**Background**

Small dairies and sauce kitchens still fill liquid pouches by hand. A small machine builder wants to offer them a vertical form-fill-seal packer: a machine that takes flat film from a reel, lets it be folded into a tube, seals it, fills it and cuts off finished packs. Each one is built to order for a single customer, about 30 a year.

**Goals**

- 12 to 25 packs a minute, adjustable while running.
- Pack lengths from 150 to 250 mm, set without exchanging parts.
- Up to 1 kg of liquid in a pack.
- Works cost of no more than €20,000.

**Constraints**

- Film is 250 mm wide, on 76 mm cores. Reels are up to 400 mm across and 30 kg, and are changed by hand.
- The customer's format set (forming shoulder, fill pipe, guides) makes a tube 72 mm across.
- Supplies: liquid at 1 bar through a DN25 union, air at 6 bar, 380 V three-phase. The rated load is 2 kW.
- Floor space 1.6 by 1.1 m, ceiling 3.3 m, mass up to 600 kg.
- A discharge conveyor with a frame 300 mm wide docks at the front. Its belt starts 200 mm above the floor, and it must stop with the packer.
- One person of up to 100 kg climbs on the machine to thread film.
- Product gets spilt at the sealing point. It must not reach the motor or the control gear.
- No hand should reach hot or moving parts while the machine runs.
- The maker is a fabrication and machine shop. It buys no press or moulding tools for a run of thirty.

The designer's answer:

**What one cycle must do**

At 25 packs a minute a cycle lasts 2.4 s. In that time up to 250 mm of film is drawn, sealed along and across, filled and cut. A tube 72 mm across takes 226 mm of the web, which leaves 24 mm for a fin seam. Flattened, the tube is 113 mm wide, so the cross jaws are 130 mm long. The other loads are a 300 N reel and a 1,000 N person.

**Reel low, film high**

The film needs height for folding and filling before it reaches the jaws. A reel on the deck would shorten the path, but 30 kg would have to be lifted to about 1.6 m. I put the reel behind the cabinet with its axle at 424 mm, where it drops into open slots. The film climbs to a roller at 2,962 mm, comes down behind the crossbars, and rises again to the forming shoulder.

**Jaws that also pull the film**

Fixed jaws with two driven belts on the tube would need a second drive and a length control. Jaws that grip the tube and travel down do both jobs, and their stroke is the pack length. They ride on a carriage on two ground 25 mm shafts, between 519 and 795 mm above the floor. A full-length pack then ends 243 mm above the floor, clear of the conveyor.

**One motor for stroke and grip**

Separate servo axes for stroke and grip would each add a motor, a reducer and a drive. The cost limit decides for one 0.75 kW brake motor and a camshaft. Belt, worm and chain give 1,400 × 140/168 / 20 / 2 = 29 rpm at 50 Hz. An inverter covers 12 to 25 packs at about 21 to 43 Hz.

I allow 500 N to lift the carriage: about 30 kg, plus acceleration and friction. Through the levers the push rod carries 500 × 470/122 = 1.9 kN. On an eccentric throw of 36 mm that asks 69 Nm of the camshaft. The motor gives 5.1 × 1.2 × 20 × 2 = 245 Nm before losses. A torque limiter of 80 Nm on the countershaft caps the camshaft at 160 Nm. At a keyway, where a 30 mm core is left of the 35 mm shaft, that is 16 × 160,000 / (π × 30³) = 30 MPa in torsion. The push rod's bending and the keyway's notch have still to be added.

**Pack length on a screw**

The push rod's pin sits in a slot on the rock arm, 122 to 248 mm from its axis. The stroke is 2 × 36 × 470 divided by that radius, so it runs from about 276 down to 136 mm. An M10 screw moves the pin and a nut clamps it. The full range takes 84 turns, which is slow but needs no new parts.

**Closing hot jaws on a moving carriage**

An air cylinder on the carriage would need bore 63 to hold 1,230 N at 6 bar, and would let go of a full tube if the air failed. Instead a groove cam rocks a lever, and a ball spline carries that turn to the carriage at any height. Two toggles close the jaws and stop 4° short of dead centre, so little torque holds them.

The jaws are fully shut from 85 to 240° of the camshaft: 155/360 × 2.4 = 1.0 s of sealing at top rate. Two springs behind the rear jaw set the force: 2 × 28 N/mm × 22 mm = 1,230 N. They let that jaw yield by up to 20 mm if something is caught. The four jaw bars are brass for even heat, each with its own 200 W cartridge, on 4 mm of glass-filled PPS.

**Knife and fin seam**

Both are short strokes, so air suits them. The knife strikes late in the draw, and only while a sensor sees the jaws shut. Its slanted blade rests 4 to 9 mm behind the jaw face. A heated aluminium plate irons the fin as it passes. A 25 mm cylinder presses it with about 275 N, and a guide rod keeps it square.

**A reel that must not jerk**

Film moves for half of each cycle. For the reel to turn steadily, a little over half a pack, about 152 mm at most, must be stored. A sprung dancer arm of 210 mm swings 36° and stores about 200 mm. It also eases the reel brake. A freewheeling roller stops it from pulling film back while the jaws are open.

**A mast instead of a taller cabinet**

Carrying the 3 mm cabinet on to the top would add 2,078 × 1,590 × 3 mm³ of steel, 78 kg, and hide the film that has to be threaded. Two 48 × 4 mm stainless tubes weigh 14 kg together. Struts leaning 23.5° brace them. The whole mast is estimated at 59 kg.

The deck is 6 mm plate and overhangs the cabinet by 235 mm. A person at its edge gives 235 Nm. If 500 mm of plate shares that, the stress is 235,000 / 3,000 = 78 MPa.

**Plate, tube and one casting**

With no press tools and 30 machines a year, most pieces are laser-cut plate, folded sheet or sawn bar. Welding moves holes, so the shaft seats in the two 12 mm bearing walls are reamed in line afterwards. The crossbars are milled from aluminium block. The mast shoe is the exception. It joins an upright and a leaning socket, so it is sand-cast iron, and one pattern serves both sides. Motor, reducer, clutch, chain, bearings, ball spline, cylinders and electrical gear are bought, but for one small valve board.

**Spills and moving leads**

A stainless apron rides with the carriage and covers the opening behind the jaws over the whole stroke. The control gear sits in a tray that reaches to within 0.5 mm of the rear wall, with cable entry from below. Jaw leads run in tubes and then in rolling loops to a plug box on the carriage. One trailing cable hangs from there to the upper shelf, with the jaw sensor's lead and the knife's hose beside it. Hoses and cables keep out of the apron's track.

**Building and servicing**

The base and chassis are welded, painted and reamed first. Camshaft, carriage and levers go in while front and rear are open. The cabinet is then lowered over them, and front, drive, deck, mast, reel and rollers follow. The drive cover is hinged and held by two catches. The front's own wiring ends in one plug. The knife's two screws are reached from above.

**Against the brief**

The railing, ladder, guards, reel trolley, wider spout and valve outlet, and controllers' hood asked for here aren't in the model that follows yet. They, and the buyer's answer on the 1 kg pack, hold up its release.

- Rate: the drive meets it, with 12 to 25 a minute at 21 to 43 Hz, set by a knob while it runs, and 29 at 50 Hz. Whether the film seals in 1.0 s is to be tested.
- Pack length: met, 136 to 276 mm.
- 1 kg of liquid: missed. Even as a full cylinder, the longest pack holds 4,072 mm² × 226 mm = 0.92 litre, and a pillow holds less. Will the buyer take less, or a wider film and tube, with longer rollers and jaws and wider openings in shelf and roof? Large doses at top rate are missed too: at 1 bar the spout's 9 mm bore passes at most 64 mm² × 14 m/s × 0.97 s = 0.87 litre while the valve is open, before losses. Spout and valve outlet must be made wider, and the dose then tested.
- Cost: not costed. Parts and hours must be priced against the €20,000 before release. The single motor, the cams, the laser-cut plate and the bought units serve it.
- Film and reel: the sizes are met, with rollers 270 mm long, a 75 mm sleeve for the cores and reel discs 450 mm across. Changing by hand is to be tested: spindle and discs add about 11 kg, so a full reel is a lift for two. A trolley that lifts the 41 kg to the slots must therefore be added.
- Format set: met. The shoulder has its shelf, whose fork leaves 76 mm for the tube, and the opening in the roof is 84 mm wide.
- Supplies: the connections are met. The 2 kW is to be tested: heaters take 950 W, the 24 V supply gives up to 60 W and the motor 750 W at its shaft. That leaves 240 W for all losses and for the conveyor, which is fed through the packer, to be checked first against both motors' data.
- Size: met without railing and guards, 1,418 by 975 mm and 3,000 mm high. Whether these keep within the 182 mm of length and 125 mm of width that are left must be checked once they are drawn.
- Mass: estimated at 505 kg without railing, ladder and guards, to be weighed with them.
- Conveyor: met. It passes between the front feet, 350 mm apart, once the cords are laid clear. The locating bar, the cable glands and the hose fittings stand at least 151 mm from the middle, just past its frame, which reaches 150 mm. Within the frame's width they would hold its end below 235 mm. The emergency stop alone would leave the conveyor running after a normal stop, so a contactor of its own cuts its supply whenever the motor stops.
- Climbing: missed. There is no handrail. A 1.1 m railing round the deck, led behind the rising film at the rear, must be added, with a ladder that is hooked on only for threading, since drive cover and operator's panel need the sides. The struts carry no steps, as the top roller is only 2,962 − 1,406 = 1,556 mm above the deck. The deck's edge has to be checked for the railing's load.
- Spills: to be tested. The tray shields the gear inside it, but splashes can pass the apron's window for the jaws. The left bearing wall stands between them and the motor, so it has no openings but those that assembly and the air hose need. Two screwed sheets and a bush close these. The wall's edges and the play round the hose stay open. The five temperature controllers sit on the operator's panel, outside the tray, and their backs need a hood. A splash test must show whether the wall needs seals as well.
- Guarding: missed. The drive is covered and its cover switched, but the front is open and a hand can reach the jaws and the seam heater. The reel and its rollers are open too. Two terminals in the stop chain await the switch of a guard, which must be added before use. It must close the front down to the conveyor, and a second one, switched in the same chain, the reel and its rollers; the reach to the jaws through the packs' outlet has to be worked out.

Packs are cut by length alone, so film with a print that must line up can't be used.

design.py (build123d, millimetres) builds the pieces and their assembly, and ends with product, the parts list, where each made piece names the folder of its shop programs. Its other words: bodies: what moves as one, the first standing still; joins: how the copies of a body hold; joints: a tree, each at 0 in the pose drawn; stops: copies that meet at the end of a range; loops: pins that close a linkage; couples: gears, screws, belts and cables; followers: pushed along until they touch; springs: their two ends; cables: drawn only; order: each copy with the way it comes from, and how far; show: about six seconds of the product at work; pushed: stays until it is moved on; yearly: how many are made in a year; spec: the ratings, loads, sizes and flows of such a product; drives: what moves each axis; tools: tool points with their payload; unit: two parts of one bought reducer or screw; tolerances: datums, sizes and fits that matter, by piece. Part 1 of 8:

FILE: design.py
"""Twin-mast vertical form-fill-seal packer.

One brake motor turns the camshaft through a variator belt, a worm reducer and a chain. An eccentric lifts the jaw carriage by a push rod
and a rock shaft; a groove cam closes the hot jaws through a ball spline and two toggles. An air cylinder works the knife once the seal is made.
x points to the outriggers, from the cabinet's front.
"""

from functools import cache
from math import acos, asin, atan2, cos, degrees, pi, radians, sin, sqrt, tan

from build123d import *


X, Y, Z = Vector(1, 0, 0), Vector(0, 1, 0), Vector(0, 0, 1)
HANDS = (-1, 1)  # left, right
CUT = Mode.SUBTRACT
LEAD = 0.5  # lead-in chamfer
EDGE_BREAK = 0.3  # chamfer on the long cut edges that a hand meets
PLAY = 0.05  # running clearance of a bronze bush
TIGHT, SEAT_SPARE = 0.015, 0.1  # interference and spare depth of a turned bearing seat
PRESS = 0.03  # a pressed dowel's hole is reamed so much small
PITCH = {3: 0.5, 4: 0.7, 5: 0.8, 6: 1, 8: 1.25, 10: 1.5, 12: 1.75, 16: 2, 20: 2.5}
FINE = 1.5  # pitch of the fine threads
TOOLING = 8.5  # holes by which a plate is screwed to the mill's table
CLEAR = {3: 3.4, 4: 4.5, 5: 5.5, 6: 6.6, 8: 9, 10: 11, 12: 13.5, 16: 17.5}
HEAD = {3: 5.5, 4: 7, 5: 8.5, 6: 10, 8: 13, 10: 16, 12: 18}
FLATS = {4: 7, 5: 8, 6: 10, 8: 13, 10: 16, 12: 18, 16: 24, 20: 30}

# Base
BASE_Z, BASE_Y, BASE_REAR = 160, 475, -550
BEAM, BEAM_FLANGE, BEAM_WALL = 60, 30, 6  # channel U 60 x 30 x 6
BEAM_Z, COPE = BASE_Z - BEAM / 2, BEAM_FLANGE - BEAM_WALL
SILL_WALL, SILL_R = 8, 10
SILL_Y, OUTRIGGER, WING_X = 213, 400, -275
TREAD_T, TREAD_Y, TREAD_PITCH, TREAD_GROOVE = 3, 245, 24, (4, 0.6)
TREAD_HOLES = [(i * 266, k * 80) for i in HANDS for k in HANDS]
FOOT_PLATE = (70, 60, 12)
FOOT_PLATE_Z = BASE_Z - BEAM - FOOT_PLATE[2]
BOSS_H, FOOT_D, FOOT_PAD_T = 49, 76, 6
FEET = [(x, h * y) for x, y in ((OUTRIGGER - FOOT_PLATE[0] / 2, SILL_Y), (-45, SILL_Y), (BASE_REAR + 45, SILL_Y), (WING_X, BASE_Y - FOOT_PLATE[1] / 2 - 4)) for h in HANDS]

# Cabinet
CAB_REAR, CAB_Y, CAB_TOP = -555, 242, 1400
WALL_T, FRONT_T, COVER_T = 3, 4, 2
RETURN_Y, AIR_GAP = 208, 10
CAB_SCREWS = [(x, 191) for x in (-480, -70)]  # through each side wall, from outside
FRONT_SCREWS, FRONT_DOWELS = ([(h * 226, z) for h in HANDS for z in zs] for zs in ((200, 470), (960, 1360)))
FRONT_EARTH = (160, 1240)
RECESS_SCREWS, RECESS_HOLES = [(-72, 1372), (0, 1372), (-72, 1309)], [(30, z) for z in (1028, 968, 908, 888)]  # for a format's tube guides
RAIL_Y, RAIL_HOLES = 224, (-510, -280, -50)
DRIVE_OPENING = (-495, -63, 238, 883)
PANEL, PANEL_X, PANEL_Z, LOW_PANEL_Z = (433, 395), -283.5, 1128.5, 460
PANEL_HOLES = [(i * 198, k * 180) for i in (-1, 0, 1) for k in (-1, 0, 1) if i or k]
PANELS = ((-1, PANEL_Z), (1, PANEL_Z), (1, LOW_PANEL_Z))  # hand and height of each
STIFFENER_Z = 922
REAR_PANEL, REAR_PANEL_Z = (390, 620), 1045
REAR_HOLES = [(h * 183, k * 298) for h in HANDS for k in (-1, 0, 1)]
COVER = (-533, -27, 180, 898)
COVER_Y, COVER_GAP = 493, 2.5  # the shut cover squeezes its buffers
COVER_RIBS, COVER_BUFFERS, COVER_SWITCH = (400, 720), (300, 770), (-45, 830)
HINGE_OFF, COVER_HINGES = 9, (290, 790)
COVER_AXIS = (COVER[0] - HINGE_OFF, -CAB_Y - HINGE_OFF)
CATCH_Y, CATCH_Z, CATCH_REACH, CATCH_SWING = -298, (351, 722), 42, 105

# Cheeks and recess
CHEEK_X, CHEEK_Y, CHEEK_Z, RECESS_Y, ROOF_T = 190, 227, 505, 108, 6
CHEEK_SHELF_Z = 1215
DOOR, DOOR_T = (18, 185, 538, 1385), 3
GASKET_FREE, GASKET_T = 5, 3.5  # foam, as cut and as squeezed
DOOR_SCREW_X, DOOR_SCREW_Z, DOOR_HINGES = 163, (680, 977, 1275), (640, 1280)
DOOR_OFF = 6
DOOR_AXIS = (DOOR[0] - DOOR_OFF, CHEEK_Y + DOOR_OFF)
JAW_PLATE, JAW_PLATE_Z, SEAT_T, SHIELD_T = (260, 96, 10), 693, 6, 6
PLATE_SCREWS = [(h * 120, z) for h in HANDS for z in (-39, 0, 38)]
PLATE_SCREW_X = CHEEK_X + SEAT_T + JAW_PLATE[2] - 5.5
PLATE_DOWELS = [(h * 120, 19) for h in HANDS]
FASCIA_HOLES = [(y, JAW_PLATE_Z - z) for y, z in PLATE_DOWELS]  # tooling holes, covered by the plate seats
LINER_SCREWS = [(h * 51, z) for h in HANDS for z in (-21, 35)]
STOP_BUTTON = (170, 977)
REAR_BUTTON, START_BUTTON = (-40, 1120), (-40, 1180)  # the second sets the safety relay; on the right wall's front post
PHOTOCELL, PHOTOCELL_BALL = (-52, 927), (18, 12)  # its lens sits in a ball: radius, height over the wall
DOCK_Y, DOCK_Z, DOCK_T = 173, 270, 4
GLANDS = [(166, 281), (166, 249)]  # these, nipples and unions stand beside the docked conveyor's frame, which is 300 wide
PLUG_X, PLUGS_Y, PLUG_R = 150, (160, 100), 28  # on the floor, beside the right outrigger
NIPPLES = [(y, z) for y in (-161, -184) for z in (380, 410)]
UNIONS = [(168, 380), (168, 412)]
MAIN_SWITCH = (-200, 810)
SWITCH_LEADS = [(MAIN_SWITCH[0] + s * 15, MAIN_SWITCH[1]) for s in HANDS]
SEAM_LEADS, CHEEK_LEAD = (50, 1010), (-162, 1290)  # in the right recess wall, and in the front wall
TUBE_X, TUBE_R = 85, 36  # axis and radius of the formed web tube

# Deck
DECK_T, DECK_Y, DECK_REAR, DECK_FRONT, DECK_R = 6, 477, -600, 155, 35
DECK_Z = CAB_TOP + DECK_T
RIM, RIM_Z = (5, 25), 1388
DECK_RIBS, DECK_RIB_T = (-530, -40), 6
DECK_SCREWS = [(x, h * RAIL_Y) for h in HANDS for x in RAIL_HOLES] + [(120, h * 168) for h in HANDS]
JUNCTION_BOX = (-218, -330)
MAST_LEADS, BOX_LEADS = (-40, -112), ((-148, 1352), (-122, 1345))
BRIDGE, RING_GROOVE = (12, 278, 72), (16, 5)

# Mast
MAST_X, MAST_Y, MAST_D, MAST_TOP = 38, 168, 48, 2990
SOCKET_R, SHOE_H, SHOE_WEB, SHOE_WEB_H, SHOE_BLEND = 38, 295, 30, 74, 8
SHOE_CAP_H, SHOE_CAPS = 60, (55, 235)
SHOE_RELIEF = (28, 122, 228)  # cored between the tube's seats
SHOE_BOLTS = (-420, -320, -170, -70)
CAP_GAP, CAP_SCREW_Y, CAP_SEAT, CAP_EDGE = 1, 30, 15, 12
STRUT_D, STRUT_LEAN, STRUT_SOCKET_D, STRUT_SUNK = 40, 23.5, 60, 60
STRUT_MOUTH = Vector(-328, 0, 1583)
STRUT_WAY = Vector(sin(radians(STRUT_LEAN)), 0, cos(radians(STRUT_LEAN)))
STRUT_FACE = Vector(cos(radians(STRUT_LEAN)), 0, -sin(radians(STRUT_LEAN)))
STRUT_SCREWS = (20, 45)
CROSSBAR_H, LOW_BAR_Z, HIGH_BAR_Z = 50, 1825, 2173
LOW_BAR_T, STAY_LUG, STAY_D, STAY_SUNK = 22, 109, 22, 40
STAY_SCREWS = (10, 28)
HIGH_BAR = (-75, -55)
ARM_W = 40
# The web comes down from the top roller behind both crossbars, passes under the turning roller, and climbs at 35 degrees off plumb, over the
# former slide, to the collar of the format's shoulder. That stands on the former shelf, with the tube's rear wall at z 2040, under the spout.
TURNING_ROLLER, STAY_FLAT = Vector(-100, LOW_BAR_Z + CROSSBAR_H / 2), 16  # between the stays
TUBE_PLAY = 0.5  # in the sockets for raw tube and rod
STRUT_CAP_T, SADDLE_T = 8, 6
TIE_Z, TIE_D, TIE_HALF = (2092, 2587), 8, 140
GUIDE_D, GUIDE_L, GUIDE_OFF, GUIDE_LEAN, GUIDE_SKEW = 6, 745, 8, 3, 1.3
GUIDE_RODS = ((-71, 43), (54, 156))  # place on the tie, length above it
SPARE_CLAMPS = (-35, 20)
VALVE_X, VALVE_Z, VALVE_PORT_Z = 15, 2189, 2163
VALVE_EARS, VALVE_PLATE_SCREWS = ((22, -26), (-22, 26)), (-18, 18)
INLET_Y, INLET_BEND, INLET_X = 95, 30, 68
FORMER_Z, FORMER_T, FORMER_SCREWS = 1738, 12, (-26, 26)
FORMER_GROOVE, FORMER_GROOVE_ENDS = (10, 4), (65, 160)
FORMER_RIB, FORMER_RIB_T, FORMER_RIB_Y, FORMER_PAD = (45, 85, 140, 180), 6, -21, (42, 31, 6)
MAST_CAP_H, MAST_CAP_Z, MAST_CAP_FLAT, MAST_CAP_BOSS = 55, 2935, 37, 56
LID_D, LID_T, LID_SCREWS = 66, 2, [(20, -20), (20, 20)]  # the plug's flange covers the cap
MAST_CAP_LUG, SLIT, EAR, EAR_SCREWS, EAR_OFF = 34, 3, (25, 45, 4), (-4, 24), 10
THROTTLE = Vector(-50, -140, 1676)
SENSORS_Z, SENSOR_ANGLE, SENSOR_SCREW = (2306, 2436, 2618), 150, 16  # behind the left mast
MAST_WALL, STRUT_WALL = 4, 3
TOP_ROD_D, TOP_ROD_SUNK, TOP_ROD_Z = 14, 24, MAST_CAP_Z + MAST_CAP_H / 2
TOP_PLATE_X, TOP_PLATE_T, TOP_LUG_T = -322, 15, 10
BRACE_TOP_Z, BRACE_Z = 2908, 2676
TOP_ROLLER, TOP_BAR = Vector(-380, 2962), Vector(-284, 2932)

# Reel holder
REEL, REEL_PLATE_Y, REEL_PLATE_T = Vector(-790, 424), 152, 8
REEL_PLATE = (-866, 203, 711)
REEL_MOUTH = (12, 54)  # the slot's lips above the axle; the discs pass under the idler as the axle rolls over the lower one
REEL_PLATE_TAPS = [(-852, 668), (-856, 622), (-852, 221)]  # for a format's web guides
REEL_DISC_R, REEL_DISC_T, REEL_WEB_Y = 225, 3, 125
SLEEVE_D, SLEEVE_Y, DRUM_R, DRUM_W = 75, 148, 75, 20  # for a 76 mm reel core
SPIKE_R, DISC_SCREW_R = 43, 62
IDLER, ROLLER_Y, HOLD_BACK = Vector(-848, 695), REEL_WEB_Y + 10, Vector(-725, 836)  # rollers stand 10 beyond each edge of the web; the hold-back roller
DANCER, DANCER_ARM, DANCER_REST, DANCER_SWING = Vector(-605, 600), 210, 84, 36  # stores 200 of web
DANCER_Y, DANCER_T, DANCER_W, DANCER_STOP_R, DANCER_TAIL, STOP_PIN_D = 138, 6, 28, 70, 35, 8
DANCER_HALF = REEL_PLATE_Y - 3
DANCER_FINGER, FINGER_W, DANCER_FREE = 30, 12, 24  # after this much swing its finger eases the brake
DANCER_SPRING = (1.6, 14, 24, 60, 90)  # wire, outside, coils, free, fitted: the pair gives the web 8 N
HOOK_HOLE, HOOK_EYE_R, HOOK_SAG, DANCER_NECK, ANCHOR_L, SPRING_LUG = 3, 4, 0.2, 12, 40, (20, 8, 24)  # lug: width, thickness, depth below the hook
BRAKE_PIVOT, BRAKE_BALL, BRAKE_KNEE, BALL_Y = Vector(-670, 517), Vector(-900, 606), Vector(-846, 630), -175
BRAKE_Y, BRAKE_T, BRAKE_W, BRAKE_ARM, BRAKE_LIFT, BRAKE_WEAR, LATCH_STROKE = -138, 6, 20, 84, 8, 1.5, 8
LATCH_PIN, LATCH_NOSE = 8, REEL_PLATE_Y + REEL_PLATE_T + BRAKE_Y - BRAKE_T - 2  # the plunger's body ends 2 short of the lever, which loads its pin with 800 N
SEAT_SCREWS = (-13, 13)
BRAKE_SPRING_X, BRAKE_SPRING = -782, (2.5, 20, 13, 100, 65)  # it brakes the reel with 5 Nm

# Chassis
FRAME_Y, FRAME_T, FRAME = 193, 12, (-545, -12, 1110)
SHELF_T, LOW_SHELF_Z, HIGH_SHELF_Z, SHELF_REAR = 12, 432, 895, -305
EARTH_STUD, CABINET_EARTH_X, LUG_T, LUG_R, LUG_L = (-465, 680), -410, 0.8, 2.2, 15
FLOOR_T = 2
AIR_LEAD = (-75, 243)  # the air hose's hole in the left bearing wall
SLOT_SCREWS, WINDOW_SCREWS = [(x, z) for x in (-140, -30) for z in (286.5, 339.5)], [(x, z) for x in (-212, -83) for z in (473, 857)]
SHELF_HOLES = [(x, y) for x in (-280, -55) for y in (-80, 25)]
KNIFE_VALVE, HOSE_HOLE, WIRING_Y, DUCT_X, DUCT, FRONT_PLUG_X = (-190, -78), (-280, 168), 76, -220, (160, 40, 40), -85
SHELF_SCREWS = [(x + s * half, WIRING_Y) for x, half in ((DUCT_X, 60), (FRONT_PLUG_X, 36)) for s in HANDS]
PANEL_BAR_X, PANEL_BAR_Z, PANEL_BAR_HOLES = -440, (800, 1095), (-155, 155)

# Main drive
DRIVE_Y, MOTOR_Z, MOTOR_FACE, BELT_X = -385, 490, -170, -142
MOTOR_HEIGHT, MOTOR_HOLES = 80, [(-50 - dx, h * 62.5) for dx in (0, 100) for h in HANDS]  # IEC frame 80, B3
COUNTER, WORM_CENTRES, WORM_RATIO, GEARBOX_FOOT = Vector(-285, 800), 63, 20, 113
WORM_Z = COUNTER.Y - WORM_CENTRES
GEARBOX_HOLES = [(i * 60, k * 57) for i in HANDS for k in HANDS]
BELT_W, BELT_T, VARIATOR_PITCH, PULLEY_PITCH = 22, 8, 140, 168
CHAIN_Y, CHAIN_PITCH, SMALL_TEETH, LARGE_TEETH = -222, 15.875, 21, 42  # ISO 606 10B-1, 94 links
SLIPPER_D, SLIPPER_T, SLIPPER_SLOT, SLIPPER_Z = 50, 28, 60, 580  # takes up 14 of chain
STAND_Y, STAND_T, STAND = -240, 10, (-390, -190, 300)
STAND_TOP = COUNTER.Y - GEARBOX_FOOT - SHELF_T
STAND_BOLTS = [(x, z) for x in (-370, -255) for z in (520, 645)]
SLIDE_BOLTS = [(x, z) for x in (-328, -212) for z in (365, 445)]
GUSSETS_X = (-305, -200, -258)
JACK, JACK_LUG_Z, HANDWHEEL_Z = (-284, -333), 306, 263
JACK_L, JACK_SLEEVE_L = 170, JACK_LUG_Z - HANDWHEEL_Z - 14

# Camshaft
CAM, CAMSHAFT_D, CAMSHAFT_Y = Vector(-212, 313), 35, (-236, 190)
CAM_BOSS_D, CAM_BOSS, LEVER_T = 56, 20, 12
JAW_CAM_D, JAW_CAM_T, JAW_CAM_Y, GROOVE_R = 230, 24, 56, 89  # the groove's radius is that with the jaws open
ROLLER_D, ROLLER_W, CAM_PLAY = 32, 14, 0.8  # cam roller KR 32; the flank that doesn't drive it is relieved
JAW_CAM_HOLES = [(i * 25, k * 25, 0) for i in HANDS for k in HANDS]
JAW_CLOSING, JAW_OPENING, JAW_RAMP = 25, 240, 60
B61824, LIFT_SHOULDER = (120, 150, 16), (128, 3)
STRAP_D, STRAP_T, STRAP_LIP, STRAP_STEP, STRAP_NECK, STRAP_TIGHT = 170, 25, 143, 92, 125, 0.02
END_WASHER, RING_LAP, STRAP_EAR = (34, 3), 4, 11  # three end washers lap each of the bearing's rings, and hold it against its shoulder
TIMER_Y, TIMER_R, TIMER_T, TIMER_LIFT, TIMER_RAMP = (-38, -66, -94), 70, 10, 3, 20
TIMER_LOBE, KNIFE_LOBE = 145, 5
TIMER_ON = (62, 95, 205)

# Links
LINK_T, LINK_R, PIN_D, PIN_L, LINK_FLANGE = 8, 12, 12, 12, 1.8
LINK_FLOAT = 0.2  # the bush stands 2 out of the link, so it sets this end play whatever the plate's thickness
BUSH_D, BUSH_OD, BUSH_L, BUSH_FLANGE = 25, 32, 32, 3.5
PIN_THREAD = 16  # ISO 7379, M10
ROD_ENDS = {12: (22.2, 16, 12, 32, 50, 22), 16: (28.6, 21, 15, 42, 64, 28)}  # ISO 12240-4 K: ball, its width, the eye's width and diameter, length, thread

# Carriage lift
JAW_Z, JAW_LOW, STROKE = 700, 519, 276
ROCK, LIFT_ARM, LIFT_ARM_Y, LIFT_LINK = Vector(-380, 1055), 470, 168, 338
LIFT_PIN = Vector(85, 60)  # above the jaws' centre
ROCK_TUBE_D, STROKE_R, STROKE_SLOT, STROKE_STUD = 48, 122, 126, 20
STROKE_END, STROKE_LUG_T, STROKE_SCREW = 282, 10, 24
PUSH_ROD_Y, PUSH_ROD_L = -132, 600
GUIDE_X, GUIDE_Y, GUIDE_SLEEVE, BUFFER_T, OVERRUN = -45, 140, (-60.5, 85.5), 5, 6
CARRIAGE_Z, CARRIAGE_T, POST_T, POSTS_X = 30, 12, 25, (-158, -333)
CARRIAGE_HOLES = [(x, h * 84) for x in (-250, -66) for h in HANDS]
JAW_BOX_X, JAW_BOX, CARRIAGE_EARTH = -85, (120, 50, 36, 132, 4), (-140, 70)
TRAILING = ((-150, 130), (-280, 130))  # the trailing cable's glands on carriage and upper shelf
JAW_OPENING_Y, JAW_OPENING_Z, COLLAR, COLLAR_R = 105, (484, 872), (3, 25), 6  # in the front wall; a collar of flat bar reaches back from it to the apron
APRON_X, APRON_T, APRON_Y, APRON_LEG, APRON_GAP, APRON_LAP = -33, 1.5, 113, 9, 2.5, 8  # the apron laps the collar at both ends of the overrun
APRON_WINDOW, APRON_SCREW_Y = (104, 78, -37, 31, 68), 60  # half width, start of the ears for the lead tubes; sill, lintel, top of the ears

# Jaws
JAW_GAP, JAW_L, JAW_T, JAW_H, KNIFE_GAP = 130, 130, 18, 23, 4
SQUEEZE, JAW_YIELD = 3, 20  # the rear jaw gives way on its springs: in every seal, and at most if something is caught
INSULATOR_T, YOKE_H, ROD_Y, ROD_D, ROD_SUNK = 4, 56, 84, 20, 3
FRONT_YOKE_T, HOLDER_T, CROSSHEAD_T, REAR_YOKE_T, LUG_REACH = 12, 20, 25, 20, 15
JAW_SCREWS = [(h * 45, k * 20) for h in HANDS for k in HANDS]
JAW_GROOVE, JAW_GROOVES = (2, 0.6), (5, 11, 17)
JAW_STUDS = [(h * 32, h * 19) for h in HANDS]
HEATER_AT, HEATER_D, HEATER_SCREW = (10.5, 8), 10, 56
LEAD_TUBE, LEAD_TUBE_D, LEAD_TUBE_WALL, LEAD_TUBE_SUNK, LEAD_TUBE_ENDS = (92, 54), 14, 1, 8, (-60, -140)  # the heaters' leads ride in them, front and rear jaw
JAW_SPRING = (4.5, 31, 8, 97, 78)  # wire, outside, coils, free, fitted: the pair seals with 1230 N
JAW_SENSOR, SENSOR_OUT, FEELER_OUT = (75, -19), 6.5, 30  # they meet to 1.5 only if the jaws are shut on nothing but the web
BLADE, BLADE_ROOM = (JAW_L, 2), 2  # as long as the jaws, so that it parts all that they seal; room at each end in the holder's window
BLADE_BACK, BLADE_SCREWS = 4, [(11.5, h * 53) for h in HANDS]  # behind the holder and beside its screws; the blade comes out between the jaw bars
KNIFE_STROKE, KNIFE_BAR, KNIFE_SPACER, KNIFE_CYLINDER, KNIFE_BOLTS = 15, (20, 116, 15, 7), 20, (45, 48), 34
CRANK_R, TOGGLE_LINK, CRANK_SHUT, CRANK_Z = 60, 100, 4, 7  # the toggles stop short of dead centre
SPLINE_D, SPLINE_NUT, SPLINE_SEAT, SPLINE_FLANGE = 25, (46, 69, 18), 62, (84, 6, 36.5)  # nut: diameter, length, bolt radius; flange likewise
SPLINE_ARM, SPLINE_LEVER_Z, SPLINE_LEVER_T = 38, 447, 16
JAW_LINK, JAW_LINK_ROD, JAW_PIVOT, JAW_LINK_ARM, ROLLER_ARM, JAW_LEVER_Y = 150, 90, Vector(-350, 235), 235, 140, 54.5
HUB_D, HUB_HALF, HUB_Y = 48, 38, JAW_LEVER_Y - LEVER_T / 2  # the jaw lever's hub; roller and link tilt it with 41 Nm

# Seam sealer
SEAM_POST, SEAM_Z, SEAM_H, SEAM_STROKE, SEAM_SPARE = (105, 66), 1092, 92, 15, 5  # the heater meets the anvil with stroke to spare
SEAM_RAM, SEAM_PINS = (165, 49), ((166, 14), (146, 80))
SEAM_BOSS = (121, 22)  # round the post: its front, its height over the block
SEAM_GUIDE, SEAM_GUIDE_L, SEAM_LAND = (136, 40), 78, (123, 128, 1.5)
SEAM_BLOCK, SEAM_PLATE_T, SEAM_HEATER_T, ANVIL_T = (88, 151, 44, 100), 8, 12, 8
SEAM_PLATE_SCREWS, SEAM_CARTRIDGE_X, SEAM_EARTH_X = ((122, 16), (122, 64)), 127, 152
SEAM_GRUB = (136, 26)  # where the thread of the cartridge's set screw starts; it is reached from the front, away from the passing tube
GUARD_Z, GUARD_X, GUARD_Y, GUARD_W, GUARD_T = 832, (70, 170), 63, (35, 53), 1.5
GUARD_SCREWS, GUARD_LEAD = (100, 138), 25
GUARD_BACK, GUARD_TURN = 40, 12  # its left side reaches back to here, turned in so that it clears by 7 the fold that the jaws spread to 57

# Control plate
CONTROL, CONTROL_T, CONTROL_DEPTH, RAILS_Z, RAIL_L = (346, 756, 1334), 2, 103.5, (1255, 1140, 850), 300
BOARD, BOARD_AT, BOARD_HOLES = (90, 60), (-95, 1010), [(i * 40, k * 25) for i in HANDS for k in HANDS]
INVERTER, INVERTER_AT, CABLE_ENTRY, WIRE_X = (108, 128, 96, 124, 4), (30, 1014), (270, 24), -474
HEAT_SINK, HEAT_FINS = (92, 112, 42), (9, 2, 6)  # the inverter is 138 deep; its fins (count, thickness, root) stand out behind the tray, in the cabinet's air
AIR_VALVE_X, AIR_VALVE_Z = 45, (1030, 800)
GEAR = {  # places along its rail, the rail, height
    "Motor breaker": ((-112,), 0, 90),
    "Contactor": ((-62, -14, 34), 0, 78),
    "Heater breaker": ((78,), 0, 85),
    "Supply breaker": ((116,), 0, 85),
    "Safety relay": ((-115,), 1, 99),
    "Logic module": ((-20,), 1, 90),
    "Power supply": ((95,), 1, 90),
    "Terminal strip": ((0,), 2, 100),
    "Conveyor contactor": ((-130,), 2, 85),
}

# Operator's panel, in the right wall
CONTROLLER, CONTROLLER_DEPTH = 45, 63  # case of a 48 x 48 instrument, IEC 61554
CONTROLLERS = [(PANEL_X + 62 * k, 1256) for k in range(-2, 3)]  # four jaw bars and the seam
KEYS_AT = [(PANEL_X + 54 * (k - 2.5), 1178) for k in range(6)]  # start, stop with jaws open, inch, fill on and off, speed, dose
PANEL_EARTH = (PANEL_X - 120, 1090)


def polar(r, angle):
    return Vector(r * cos(radians(angle)), r * sin(radians(angle)))


def heading(v):
    return degrees(atan2(v.Y, v.X))


def meet(a, ra, b, rb, turn=1):
    """The point at ra from a and rb from b, to the left (1) or right (-1) of the line from a to b."""
    d = (b - a).length
    return a + polar(ra, heading(b - a) + turn * degrees(acos((ra**2 + d**2 - rb**2) / (2 * ra * d))))


def on_strut(z, hand=0):
    return STRUT_MOUTH + STRUT_WAY * ((z - STRUT_MOUTH.Z) / STRUT_WAY.Z) + Y * (hand * MAST_Y)


def lift_train(jaw_z):
    """Side view of the lift for one height of the jaws: carriage pin, arm tip and stroke pin."""
    pin = LIFT_PIN + Vector(0, jaw_z)
    tip = meet(ROCK, LIFT_ARM, pin, LIFT_LINK)
    return pin, tip, ROCK + polar(STROKE_R, heading(tip - ROCK))


def jaw_train(angle):
    """The two balls of the jaw link for one heading of the spline lever: on that lever, and on the jaw lever in side view."""
    pin = CRANK + polar(SPLINE_ARM, angle) + Z * SPLINE_PIN_Z
    return pin, meet(JAW_PIVOT, JAW_LINK_ARM, Vector(pin.X, pin.Z), sqrt(JAW_LINK**2 - (pin.Y - JAW_LINK_Y) ** 2))


# Jaw stack along x, jaws open
FRONT_JAW_X, REAR_JAW_X = TUBE_X + JAW_GAP / 2, TUBE_X - JAW_GAP / 2
FRONT_YOKE_X = FRONT_JAW_X + JAW_T + INSULATOR_T
HOLDER_X = REAR_JAW_X - JAW_T - INSULATOR_T - HOLDER_T
CROSSHEAD_X = HOLDER_X - JAW_SPRING[4] - CROSSHEAD_T
KNIFE_X = HOLDER_X - KNIFE_SPACER + 4
JAW_TRAVEL = (JAW_GAP + SQUEEZE) / 2
TOGGLE_OPEN = polar(CRANK_R, CRANK_SHUT).X + sqrt(TOGGLE_LINK**2 - polar(CRANK_R, CRANK_SHUT).Y ** 2) - JAW_TRAVEL
CRANK_PIN = meet(Vector(), CRANK_R, X * TOGGLE_OPEN, TOGGLE_LINK)
CRANK_OPEN = heading(CRANK_PIN)
CRANK = Vector(CROSSHEAD_X - LUG_REACH - TOGGLE_OPEN, 0)
REAR_YOKE_X = CRANK.X - TOGGLE_OPEN - LUG_REACH - REAR_YOKE_T

# Spline lever, jaw lever and cam roller
SPLINE_OPEN = 90 + (CRANK_OPEN - CRANK_SHUT) / 2
SPLINE_PIN_Z, JAW_LINK_Y = SPLINE_LEVER_Z + SPLINE_LEVER_T + 2.5 + ROD_ENDS[12][1] / 2, JAW_LEVER_Y - LEVER_T - ROD_ENDS[12][1] / 2
SPLINE_PIN, JAW_TOP = jaw_train(SPLINE_OPEN)
JAW_ANGLE = heading(JAW_TOP - JAW_PIVOT)
JAW_SWING = JAW_ANGLE - heading(jaw_train(180 - SPLINE_OPEN)[1] - JAW_PIVOT)
JAW_ROLLER = meet(JAW_PIVOT, ROLLER_ARM, CAM, GROOVE_R)
JAW_BALL = Vector(JAW_TOP.X, JAW_LINK_Y, JAW_TOP.Y)
JAW_LINK_WAY = (SPLINE_PIN - JAW_BALL).normalized()

CARRIAGE_PIN, ARM_TIP, STROKE_PIN = lift_train(JAW_Z)
ROCK_ANGLE = heading(ARM_TIP - ROCK)
LOW_REACH, HIGH_REACH = ((lift_train(z)[2] - CAM).length for z in (JAW_LOW, JAW_LOW + STROKE))
LIFT_THROW, PUSH_ROD = (HIGH_REACH - LOW_REACH) / 2, (HIGH_REACH + LOW_REACH) / 2
LIFT_CAM = meet(CAM, LIFT_THROW, STROKE_PIN, PUSH_ROD, -1)
PUSH_ANGLE = heading(STROKE_PIN - LIFT_CAM)
LIFT_CAM_Y, LIFT_CAM_T = PUSH_ROD_Y - B61824[2] / 2, B61824[2] + LIFT_SHOULDER[1]
STROKE_ARM_Y = PUSH_ROD_Y + ROD_ENDS[16][1] / 2 + STROKE_STUD + LEVER_T

FRONT_PIN, REAR_PIN = (CRANK + Vector(s * TOGGLE_OPEN, 0) for s in (1, -1))
LINK_GAP = LINK_FLANGE + LINK_FLOAT / 2

# The chain's rear run, and the slipper beside it
SMALL_R, LARGE_R = (CHAIN_PITCH / (2 * sin(pi / teeth)) for teeth in (SMALL_TEETH, LARGE_TEETH))
CHAIN_SIDE = heading(COUNTER - CAM) + degrees(acos((LARGE_R - SMALL_R) / (COUNTER - CAM).length))
SLIPPER = CAM + polar(LARGE_R + 7.2 + SLIPPER_D / 2, CHAIN_SIDE) + polar(SLIPPER_Z - CAM.Y, CHAIN_SIDE - 90)

# Mast and reel holder
BRACE_TOP, BRACE_FOOT = Vector(TOP_PLATE_X, 0, BRACE_TOP_Z), Vector(MAST_X - MAST_D / 2 - SADDLE_T, 0, BRACE_Z)
BRACE_WAY = (BRACE_FOOT - BRACE_TOP).normalized()
EAR_Y = MAST_Y - MAST_CAP_FLAT
DANCER_TIP, DANCER_EYE = DANCER + polar(DANCER_ARM, DANCER_REST), DANCER + polar(DANCER_TAIL, -DANCER_SWING / 2)
SPRING_HOOK, SPRING_Y = DANCER_EYE + Vector(0, HOOK_SAG), DANCER_Y + DANCER_T / 2
SPRING_FOOT = SPRING_HOOK - Vector(0, DANCER_SPRING[4])
STRUT_TOP = on_strut(HIGH_BAR_Z - STRUT_CAP_T)
STAY_Z = LOW_BAR_Z + CROSSBAR_H / 2
STAY_END = on_strut(STAY_Z) + X * ((STRUT_D / 2 + SADDLE_T) / STRUT_FACE.X)
STRUT_L, STAY_L, BRACE_L = (STRUT_TOP - STRUT_MOUTH).length + STRUT_SUNK, MAST_X - STAY_LUG + STAY_SUNK - STAY_END.X, (BRACE_FOOT - BRACE_TOP).length
ARM_END = Vector(STRUT_TOP.X - MAST_X - 30, 0, 6)  # the upper crossbar's arms slope with the struts from here


# Places
def at(point, way=Z, ref=None):
    """A place whose own z points along way."""
    return Location(Plane(point, x_dir=ref or (X if abs(Vector(way).X) < 0.9 else Y), z_dir=way))


def side(y, point=(0, 0), angle=0, way=-1):
    """A place for what is drawn in side view (x, z): its thickness runs from y to the left, or with way=1 to the right."""
    point = Vector(point)
    return at((point.X, y, point.Y), Y * way, X) * Rot(0, 0, -way * angle)


def front(x, point=(0, 0), way=1):
    """A place for what is drawn in front view (y, z): its thickness runs from x forward, or with way=-1 back."""
    return at((x, *point), X * way, Y * way)


def plan(z, point=(0, 0), angle=0):
    point = Vector(point)
    return Pos(point.X, point.Y, z) * Rot(0, 0, angle)


def under(z, point=(0, 0), angle=0):
    return plan(z, point, angle) * Rot(180, 0, 0)


def handed(hand):
    """Turns a right-hand place about x into the left-hand one."""
    return Rot(90 - 90 * hand, 0, 0)


def circle_of(r, count, start=0):
    return [polar(r, start + k * 360 / count) for k in range(count)]


def square_of(size):
    return [Vector(i * size / 2, k * size / 2) for i in HANDS for k in HANDS]


# Sketch features
def face_of(corners):
    """A polygon; a third number rounds that corner."""
    face = Face(Wire.make_polygon([c[:2] for c in corners]))
    for x, y, r in (c for c in corners if len(c) > 2 and c[2]):
        face = face.fillet_2d(r, [face.vertices().sort_by_distance((x, y, 0))[0]])
    return face if face.normal_at().Z > 0 else -face


def outline(*corners, mode=Mode.ADD):
    add(face_of([tuple(c) for c in corners]), mode=mode)


def both_sides(*corners):
    """The corners of a right half, followed by their mirror images."""
    return [*corners, *[(-c[0], *c[1:]) for c in reversed(corners)]]


def pane(x0, x1, y0, y1, r=0, mode=Mode.ADD):
    outline((x0, y0, r), (x1, y0, r), (x1, y1, r), (x0, y1, r), mode=mode)


def window(x0, x1, y0, y1, r):
    pane(x0, x1, y0, y1, r, CUT)


def holes(d, points, mode=CUT):
    with Locations(*points):
        Circle(d / 2, mode=mode)


def discs(d, points):
    holes(d, points, Mode.ADD)


def eyes(*circles, mode=Mode.ADD):
    """The outline drawn tight round circles (centre, radius) that are listed anticlockwise."""
    circles = [(Vector(c), r) for c, r in circles]
    pairs = list(zip(circles, circles[1:] + circles[:1]))
    normals = [heading(b - a) - degrees(acos((ra - rb) / (b - a).length)) for (a, ra), (b, rb) in pairs]
    edges = []
    for k, ((a, ra), (b, rb)) in enumerate(pairs):
        sweep = (normals[k] - normals[k - 1]) % 360
        edges.append(Edge.make_three_point_arc(*(a + polar(ra, normals[k] - sweep * f) for f in (1, 0.5, 0))))
        edges.append(Edge.make_line(a + polar(ra, normals[k]), b + polar(rb, normals[k])))
    add(Face(Wire(edges)), mode=mode)


def slot(a, b, width):
    eyes((a, width / 2), (b, width / 2), mode=CUT)


def u_section(x0, x1, y, leg, t):
    """A folded channel: its back's outside lies at y, its legs reach to y + leg, bent to an inside radius of t."""
    s = t if leg > 0 else -t
    outline((x0, y + leg), (x0, y, 2 * t), (x1, y, 2 * t), (x1, y + leg), (x1 - t, y + leg), (x1 - t, y + s, t), (x0 + t, y + s, t), (x0 + t, y + leg))


def cam_outline(low, lift, span, dwell, nose):
    """A cam that rises from angle 0 on two tangent arcs, dwells and falls again."""
    back = (2 * lift * nose - lift**2) / (2 * (nose * (1 - cos(radians(span))) - lift))
    first, second = Vector(-back, 0), polar(nose, span)
    foot, join, top, middle = Vector(low, 0), first + (second - first).normalized() * (low + back), polar(low + lift, span), span + dwell / 2
    between = lambda c, a, b: c + ((a + b) / 2 - c).normalized() * (a - c).length
    rise = [foot, between(first, foot, join), join, between(second, join, top), top]
    fall = [polar(p.length, 2 * middle - heading(p)) for p in reversed(rise)]
    points = [*rise, polar(low + lift, middle), *fall, polar(low, middle + 180), foot]
    add(Face(Wire([Edge.make_three_point_arc(*points[k : k + 3]) for k in range(0, len(points) - 1, 2)])))


# Solid features
def block(x0, x1, y0, y1, z0, z1, mode=Mode.ADD):
    with Locations(((x0 + x1) / 2, (y0 + y1) / 2, (z0 + z1) / 2)):
        Box(abs(x1 - x0), abs(y1 - y0), abs(z1 - z0), mode=mode)


def turn(*profile, starts=((0, 0, 0),), way=Z, mode=Mode.ADD):
    """Revolves a profile of (radius, length) corners about way, at each start."""
    solid = Solid.revolve(Plane.XZ * face_of(profile), 360, Axis.Z)
    add([at(start, way) * solid for start in starts], mode=mode)


def rod(d, start, way, length, mode=Mode.ADD):
    turn((0, 0), (d / 2, 0), (d / 2, length), (0, length), starts=[start], way=way, mode=mode)


def sleeve(d, bore, length, z=0, lead=LEAD):
    """A turned ring, or with bore 0 a pin, chamfered at both ends."""
    r, b, top = d / 2, bore / 2, z + length
    inside = [(b + lead, top), (b, top - lead), (b, z + lead), (b + lead, z)] if bore else [(0, top), (0, z)]
    turn((r - lead, z), (r, z + lead), (r, top - lead), (r - lead, top), *inside)


def on_face(points, z):
    return [(Vector(p).X, Vector(p).Y, z) for p in points]


def drill(d, starts, way, depth, blind=False):
    turn((0, 0), (d / 2, 0), (d / 2, depth), (0, depth + blind * d / 2 / tan(radians(59))), starts=starts, way=way, mode=CUT)


def ream(d, starts, way, depth, blind=False):
    """A reamed or bored seat with its lead-in."""
    turn((0, 0), (d / 2 + LEAD, 0), (d / 2, LEAD), (d / 2, depth), (0, depth), starts=starts, way=way, mode=CUT)
    if blind:
        drill(d, starts, way, depth, True)


def tap(d, starts, way, depth, blind=False, pitch=None):
    pitch = pitch or PITCH[d]
    drill(d, starts, way, depth)
    if blind:
        drill(round(d - pitch + 0.01, 1), starts, way, depth + 3 * pitch, True)


def counterbore(d, starts, way, depth, sunk):
    drill(CLEAR[d], starts, way, depth)
    drill(HEAD[d] + 0.5, starts, way, sunk)


def countersink(d, starts, way, depth):
    r, top = CLEAR[d] / 2, 1.12 * d
    turn((0, 0), (top, 0), (r, top - r), (r, depth), (0, depth), starts=starts, way=way, mode=CUT)


def slit(reach, height):
    block(-SLIT / 2, SLIT / 2, 0, reach, -height / 2, height / 2, CUT)


def hexagon(flats, z, height, mode=Mode.ADD):
    extrude(Pos(0, 0, z) * face_of([tuple(p)[:2] for p in circle_of(flats / sqrt(3), 6)]), amount=height, dir=Z, mode=mode)


KEYS = {19: (6, 6, 3.5), 20: (6, 6, 3.5), 25: (8, 7, 4), 35: (10, 8, 5)}  # DIN 6885: width, height, depth in the shaft


def key_face(d, length):
    w = KEYS[d][0] / 2
    arcs = [Edge.make_three_point_arc((s * (length / 2 - w), -s * w), (s * length / 2, 0), (s * (length / 2 - w), s * w)) for s in HANDS]
    return Face(Wire([*arcs, *(Edge.make_line((w - length / 2, s * w), (length / 2 - w, s * w)) for s in HANDS)]))


def key_place(d, z, angle=0):
    """Where a key lies in a shaft along z."""
    return Rot(0, 0, angle) * at((d / 2 - KEYS[d][2], 0, z), X, Z)


def key_seat(d, z, length, angle=0):
    extrude(key_place(d, z, angle) * key_face(d, length), amount=d, dir=polar(1, angle), mode=CUT)


def keyway(d, z0, z1, angle=0):
    w, h, sunk = KEYS[d]
    extrude(plan(z0, angle=angle) * face_of([(0, -w / 2), (d / 2 + h - sunk + 0.3, -w / 2), (d / 2 + h - sunk + 0.3, w / 2), (0, w / 2)]), amount=z1 - z0, dir=Z, mode=CUT)


# Base
def channel(length):
    with BuildPart() as p:
        with BuildSketch():
            pane(-BEAM / 2, BEAM / 2, 0, BEAM_FLANGE)
            window(BEAM_WALL - BEAM / 2, BEAM / 2 - BEAM_WALL, BEAM_WALL, BEAM_FLANGE, 0)
        extrude(amount=length)
    return p.part


@cache
def make_cross_channel():
    return channel(2 * (BASE_Y - BEAM_WALL))


@cache
def make_wing_channel():
    return channel(BASE_Y - BEAM_WALL - SILL_Y - BEAM / 2)


@cache
def make_outrigger_channel():
    """Two of these, back to back, make an I-section; the flanges are coped into the front channel."""
    with BuildPart() as p:
        add(channel(OUTRIGGER + COPE))
        for h in HANDS:
            block(h * (BEAM / 2 - BEAM_WALL - 1), h * BEAM / 2, 0, BEAM_FLANGE, 0, COPE, CUT)
    return p.part


@cache
def make_sill():
    length = -BASE_REAR - 2 * BEAM_FLANGE
    with BuildPart() as p:
        with BuildSketch():
            RectangleRounded(BEAM, BEAM, SILL_R)
            RectangleRounded(BEAM - 2 * SILL_WALL, BEAM - 2 * SILL_WALL, SILL_R - SILL_WALL, mode=CUT)
        extrude(amount=length / 2, both=True)
    return p.part


@cache
def make_side_bar():
    with BuildPart() as p:
        block(-BEAM / 2, BEAM / 2, -BEAM_WALL / 2, BEAM_WALL / 2, 0, -BASE_REAR)
    return p.part


def tread_grooves():
    """The ends of the diagonal grooves that keep a tread from being slippery."""
    x, y = -BASE_REAR / 2 - 20, (BASE_Y - TREAD_Y) / 2 - 8
    count = int((x + y - 10) // TREAD_PITCH)
    return [[(u, u - k * TREAD_PITCH) for u in (max(-x, k * TREAD_PITCH - y), min(x, k * TREAD_PITCH + y))] for k in range(-count, count + 1)]


@cache
def make_tread_plate():
    with BuildPart() as p:
        with BuildSketch():
            RectangleRounded(-BASE_REAR, BASE_Y - TREAD_Y, 2)
            holes(TOOLING, TREAD_HOLES)
        extrude(amount=TREAD_T)
        with BuildSketch(Plane.XY.offset(TREAD_T)):
            for a, b in tread_grooves():
                eyes((a, TREAD_GROOVE[0] / 2), (b, TREAD_GROOVE[0] / 2))
        extrude(amount=-TREAD_GROOVE[1], mode=CUT)
    return p.part


@cache
def make_foot_plate():
    with BuildPart() as p:
        with BuildSketch():
            RectangleRounded(*FOOT_PLATE[:2], 2)
        extrude(amount=FOOT_PLATE[2])
    return p.part


@cache
def make_foot_boss():
    with BuildPart() as p:
        sleeve(40, 0, BOSS_H, lead=1)
        tap(20, [(0, 0, BOSS_H)], -Z, BOSS_H)
    return p.part


@cache
def make_foot_pad():
    with BuildPart() as p:
        Cylinder(FOOT_D / 2, FOOT_PAD_T, align=(Align.CENTER, Align.CENTER, Align.MIN))
    return p.part


# Chassis
def bearing_wall(hand):
    rear, nose, top = FRAME
    with BuildPart() as p:
        with BuildSketch():
            outline(
                (rear, BASE_Z), (nose, BASE_Z), (nose, HIGH_SHELF_Z + 30, 20), (ROCK.X + 60, top, 40), (PANEL_BAR_X - 20, top, 10),
                (PANEL_BAR_X - 20, 740, 60), (rear, 480, 60)
            )
            if hand < 0:
                window(-205, -90, 480, 850, 30)
                slot(CAM, (0, CAM.Y), 40)
                holes(32, [COUNTER])
                holes(20, [AIR_LEAD])
            else:
                window(-400, -60, 480, 850, 40)
                outline((-400, 880, 20), (-340, 880, 20), (-340, 930, 15), (-215, 930, 8), (-400, 1005, 15), mode=CUT)
                window(-500, -320, 290, 440, 30)
                holes(CLEAR[16], [JAW_PIVOT])
                window(-125, -55, 205, 270, 20)
            holes(CLEAR[12], [CAM + c for c in square_of(92)])
        extrude(amount=FRAME_T)
        ream(BUSH_D, on_face([ROCK], FRAME_T), -Z, FRAME_T)
        if hand < 0:
            tap(10, on_face([*STAND_BOLTS, *(COUNTER + c for c in square_of(70))], FRAME_T), -Z, FRAME_T)
            tap(5, on_face(SLOT_SCREWS + WINDOW_SCREWS, FRAME_T), -Z, FRAME_T)
        else:
            tap(6, on_face([EARTH_STUD], FRAME_T), -Z, FRAME_T)
    return p.part


def make_left_bearing_wall():
    return bearing_wall(-1)


def make_right_bearing_wall():
    return bearing_wall(1)

def make_slot_sheet():
    """Closes the slot by which the camshaft comes in, and keeps splashes from the drive"""
    with BuildPart() as p:
        with BuildSketch():
            pane(-168, -16, 280, 346, 3)
            holes(CLEAR[5], SLOT_SCREWS)
        extrude(amount=COVER_T)
    return p.part


def make_window_sheet():
    """Closes the window by which the countershaft's bearing screw is reached"""
    with BuildPart() as p:
        with BuildSketch():
            pane(-220, -75, 465, 865, 3)
            holes(CLEAR[5], WINDOW_SCREWS)
        extrude(amount=COVER_T)
    return p.part


def make_floor_sheet():
    """Keeps hands out from below, and drains through one hole"""
    with BuildPart() as p:
        with BuildSketch():
            pane(FRAME[0], FRAME[1], -FRAME_Y, FRAME_Y)
            holes(10, [(WING_X, 0)])
        extrude(amount=FLOOR_T)
    return p.part


def shelf_outline():
    """Notched for the apron, which it backs."""
    x, y = APRON_X - APRON_GAP, APRON_Y + APRON_GAP
    outline(
        (FRAME[1], -FRAME_Y), (FRAME[1], -y), (x, -y, 6), (x, y, 6), (FRAME[1], y),
        (FRAME[1], FRAME_Y), (-100, FRAME_Y), (-100, 100, 20), (SHELF_REAR + 50, 100, 20), (SHELF_REAR + 50, FRAME_Y),
        (SHELF_REAR, FRAME_Y), (SHELF_REAR, -110, 20), (-85, -110, 8), (-85, -FRAME_Y)
    )


def guide_seats():
    ream(BUSH_D, [(GUIDE_X, h * GUIDE_Y, SHELF_T) for h in HANDS], -Z, SHELF_T)
    tap(6, [(FRAME[1], h * GUIDE_Y, SHELF_T / 2) for h in HANDS], -X, FRAME[1] - GUIDE_X)


def make_lower_shelf():
    """Carries the guide shafts, the spline shaft and the cam switches"""
    with BuildPart() as p:
        with BuildSketch():
            shelf_outline()
            window(-175, -90, -70, 60, 20)
        extrude(amount=SHELF_T)
        guide_seats()
        ream(24, on_face([CRANK], SHELF_T), -Z, SHELF_T)
        tap(16, [(CAM.X, y, SHELF_T) for y in TIMER_Y], -Z, SHELF_T, pitch=FINE)
    return p.part


def make_upper_shelf():
    """Carries the guide shafts, the spline's cap, the knife's air valve and the wiring that leaves for front and carriage"""
    with BuildPart() as p:
        with BuildSketch():
            shelf_outline()
            window(-170, -75, -50, 45, 20)
            holes(TOOLING, SHELF_HOLES)
            holes(14, [HOSE_HOLE])
        extrude(amount=SHELF_T)
        guide_seats()
        ream(44, on_face([CRANK], SHELF_T), -Z, SHELF_T)
        tap(6, on_face([CRANK + c for c in circle_of(30, 3)], SHELF_T), -Z, SHELF_T)
        tap(16, on_face(TRAILING[1:], SHELF_T), -Z, SHELF_T, pitch=FINE)
        tap(4, on_face(SHELF_SCREWS, SHELF_T), -Z, SHELF_T)
        tap(3, [(KNIFE_VALVE[0] + s * 20, KNIFE_VALVE[1], SHELF_T) for s in HANDS], -Z, SHELF_T)
    return p.part


@cache
def make_panel_bar():
    """Ties the bearing walls and carries the control plate"""
    with BuildPart() as p:
        block(-FRAME_Y, FRAME_Y, -15, 15, 0, 8)
        tap(6, [(y, 0, 8) for y in PANEL_BAR_HOLES], -Z, 8)
    return p.part


# Cabinet
def side_wall(hand):
    """Folded with two returns. Its own x and y are those of the side view, its outside lies at z = 0."""
    panels = [z for h, z in PANELS if h == hand]
    with BuildPart() as p:
        with BuildSketch(Plane.XZ.offset(-BASE_Z)):
            u_section(CAB_REAR, -FRONT_T, 0, hand * (CAB_Y - RETURN_Y), WALL_T)
        extrude(amount=BASE_Z - CAB_TOP)
        with BuildSketch():
            pane(-451, -102, BASE_Z - 10, BASE_Z + AIR_GAP, 5)
            discs(CLEAR[8], CAB_SCREWS)
            for z in panels:
                pane(PANEL_X - 184, PANEL_X + 184, z - 166, z + 166, 10)
                discs(CLEAR[5], [(PANEL_X + u, z + v) for u, v in PANEL_HOLES])
            if hand < 0:
                pane(*DRIVE_OPENING, 5)
                discs(CLEAR[5], [(PANEL_X + s * PANEL_HOLES[-1][0], STIFFENER_Z) for s in HANDS])
                discs(14, BOX_LEADS)
            else:
                discs(20, SWITCH_LEADS)
                discs(CLEAR[5], [(MAIN_SWITCH[0] + s * 48, MAIN_SWITCH[1]) for s in HANDS])
                discs(22.5, [REAR_BUTTON, START_BUTTON])
        extrude(amount=hand * WALL_T, mode=CUT)
        if hand < 0:
            tap(3, [(COVER_SWITCH[0], COVER_SWITCH[1] + s * 20, 0) for s in HANDS], -Z, WALL_T)
        for d, points in ((CLEAR[5], FRONT_SCREWS), (CLEAR[6], FRONT_DOWELS)):
            drill(d, [(-FRONT_T, z, hand * (CAB_Y - y)) for y, z in points if y > 0], -X, WALL_T)
    return p.part


def make_left_wall():
    return side_wall(-1)


def make_right_wall():
    return side_wall(1)


def make_rear_wall():
    with BuildPart() as p:
        with BuildSketch():
            pane(-RETURN_Y, RETURN_Y, BASE_Z, CAB_TOP)
            window(-170, 170, REAR_PANEL_Z - 285, REAR_PANEL_Z + 285, 10)
            holes(CLEAR[5], [(y, REAR_PANEL_Z + z) for y, z in REAR_HOLES])
        extrude(amount=WALL_T)
    return p.part


@cache
def make_cabinet_boss():
    """Welded to a bearing wall"""
    length = CAB_Y - WALL_T - FRAME_Y - FRAME_T
    with BuildPart() as p:
        sleeve(25, 0, length, lead=1)
        tap(8, [(0, 0, length)], -Z, 18, True)
    return p.part


@cache
def make_top_rail():
    """Takes the deck's screws"""
    half = CAB_Y - WALL_T - RAIL_Y
    with BuildPart() as p:
        block(-260, 260, -half, half, 0, 8)
        tap(6, [(x - RAIL_HOLES[1], 0, 8) for x in RAIL_HOLES], -Z, 8)
        tap(4, [(CABINET_EARTH_X - RAIL_HOLES[1], 0, 0)], Z, 8)
    return p.part
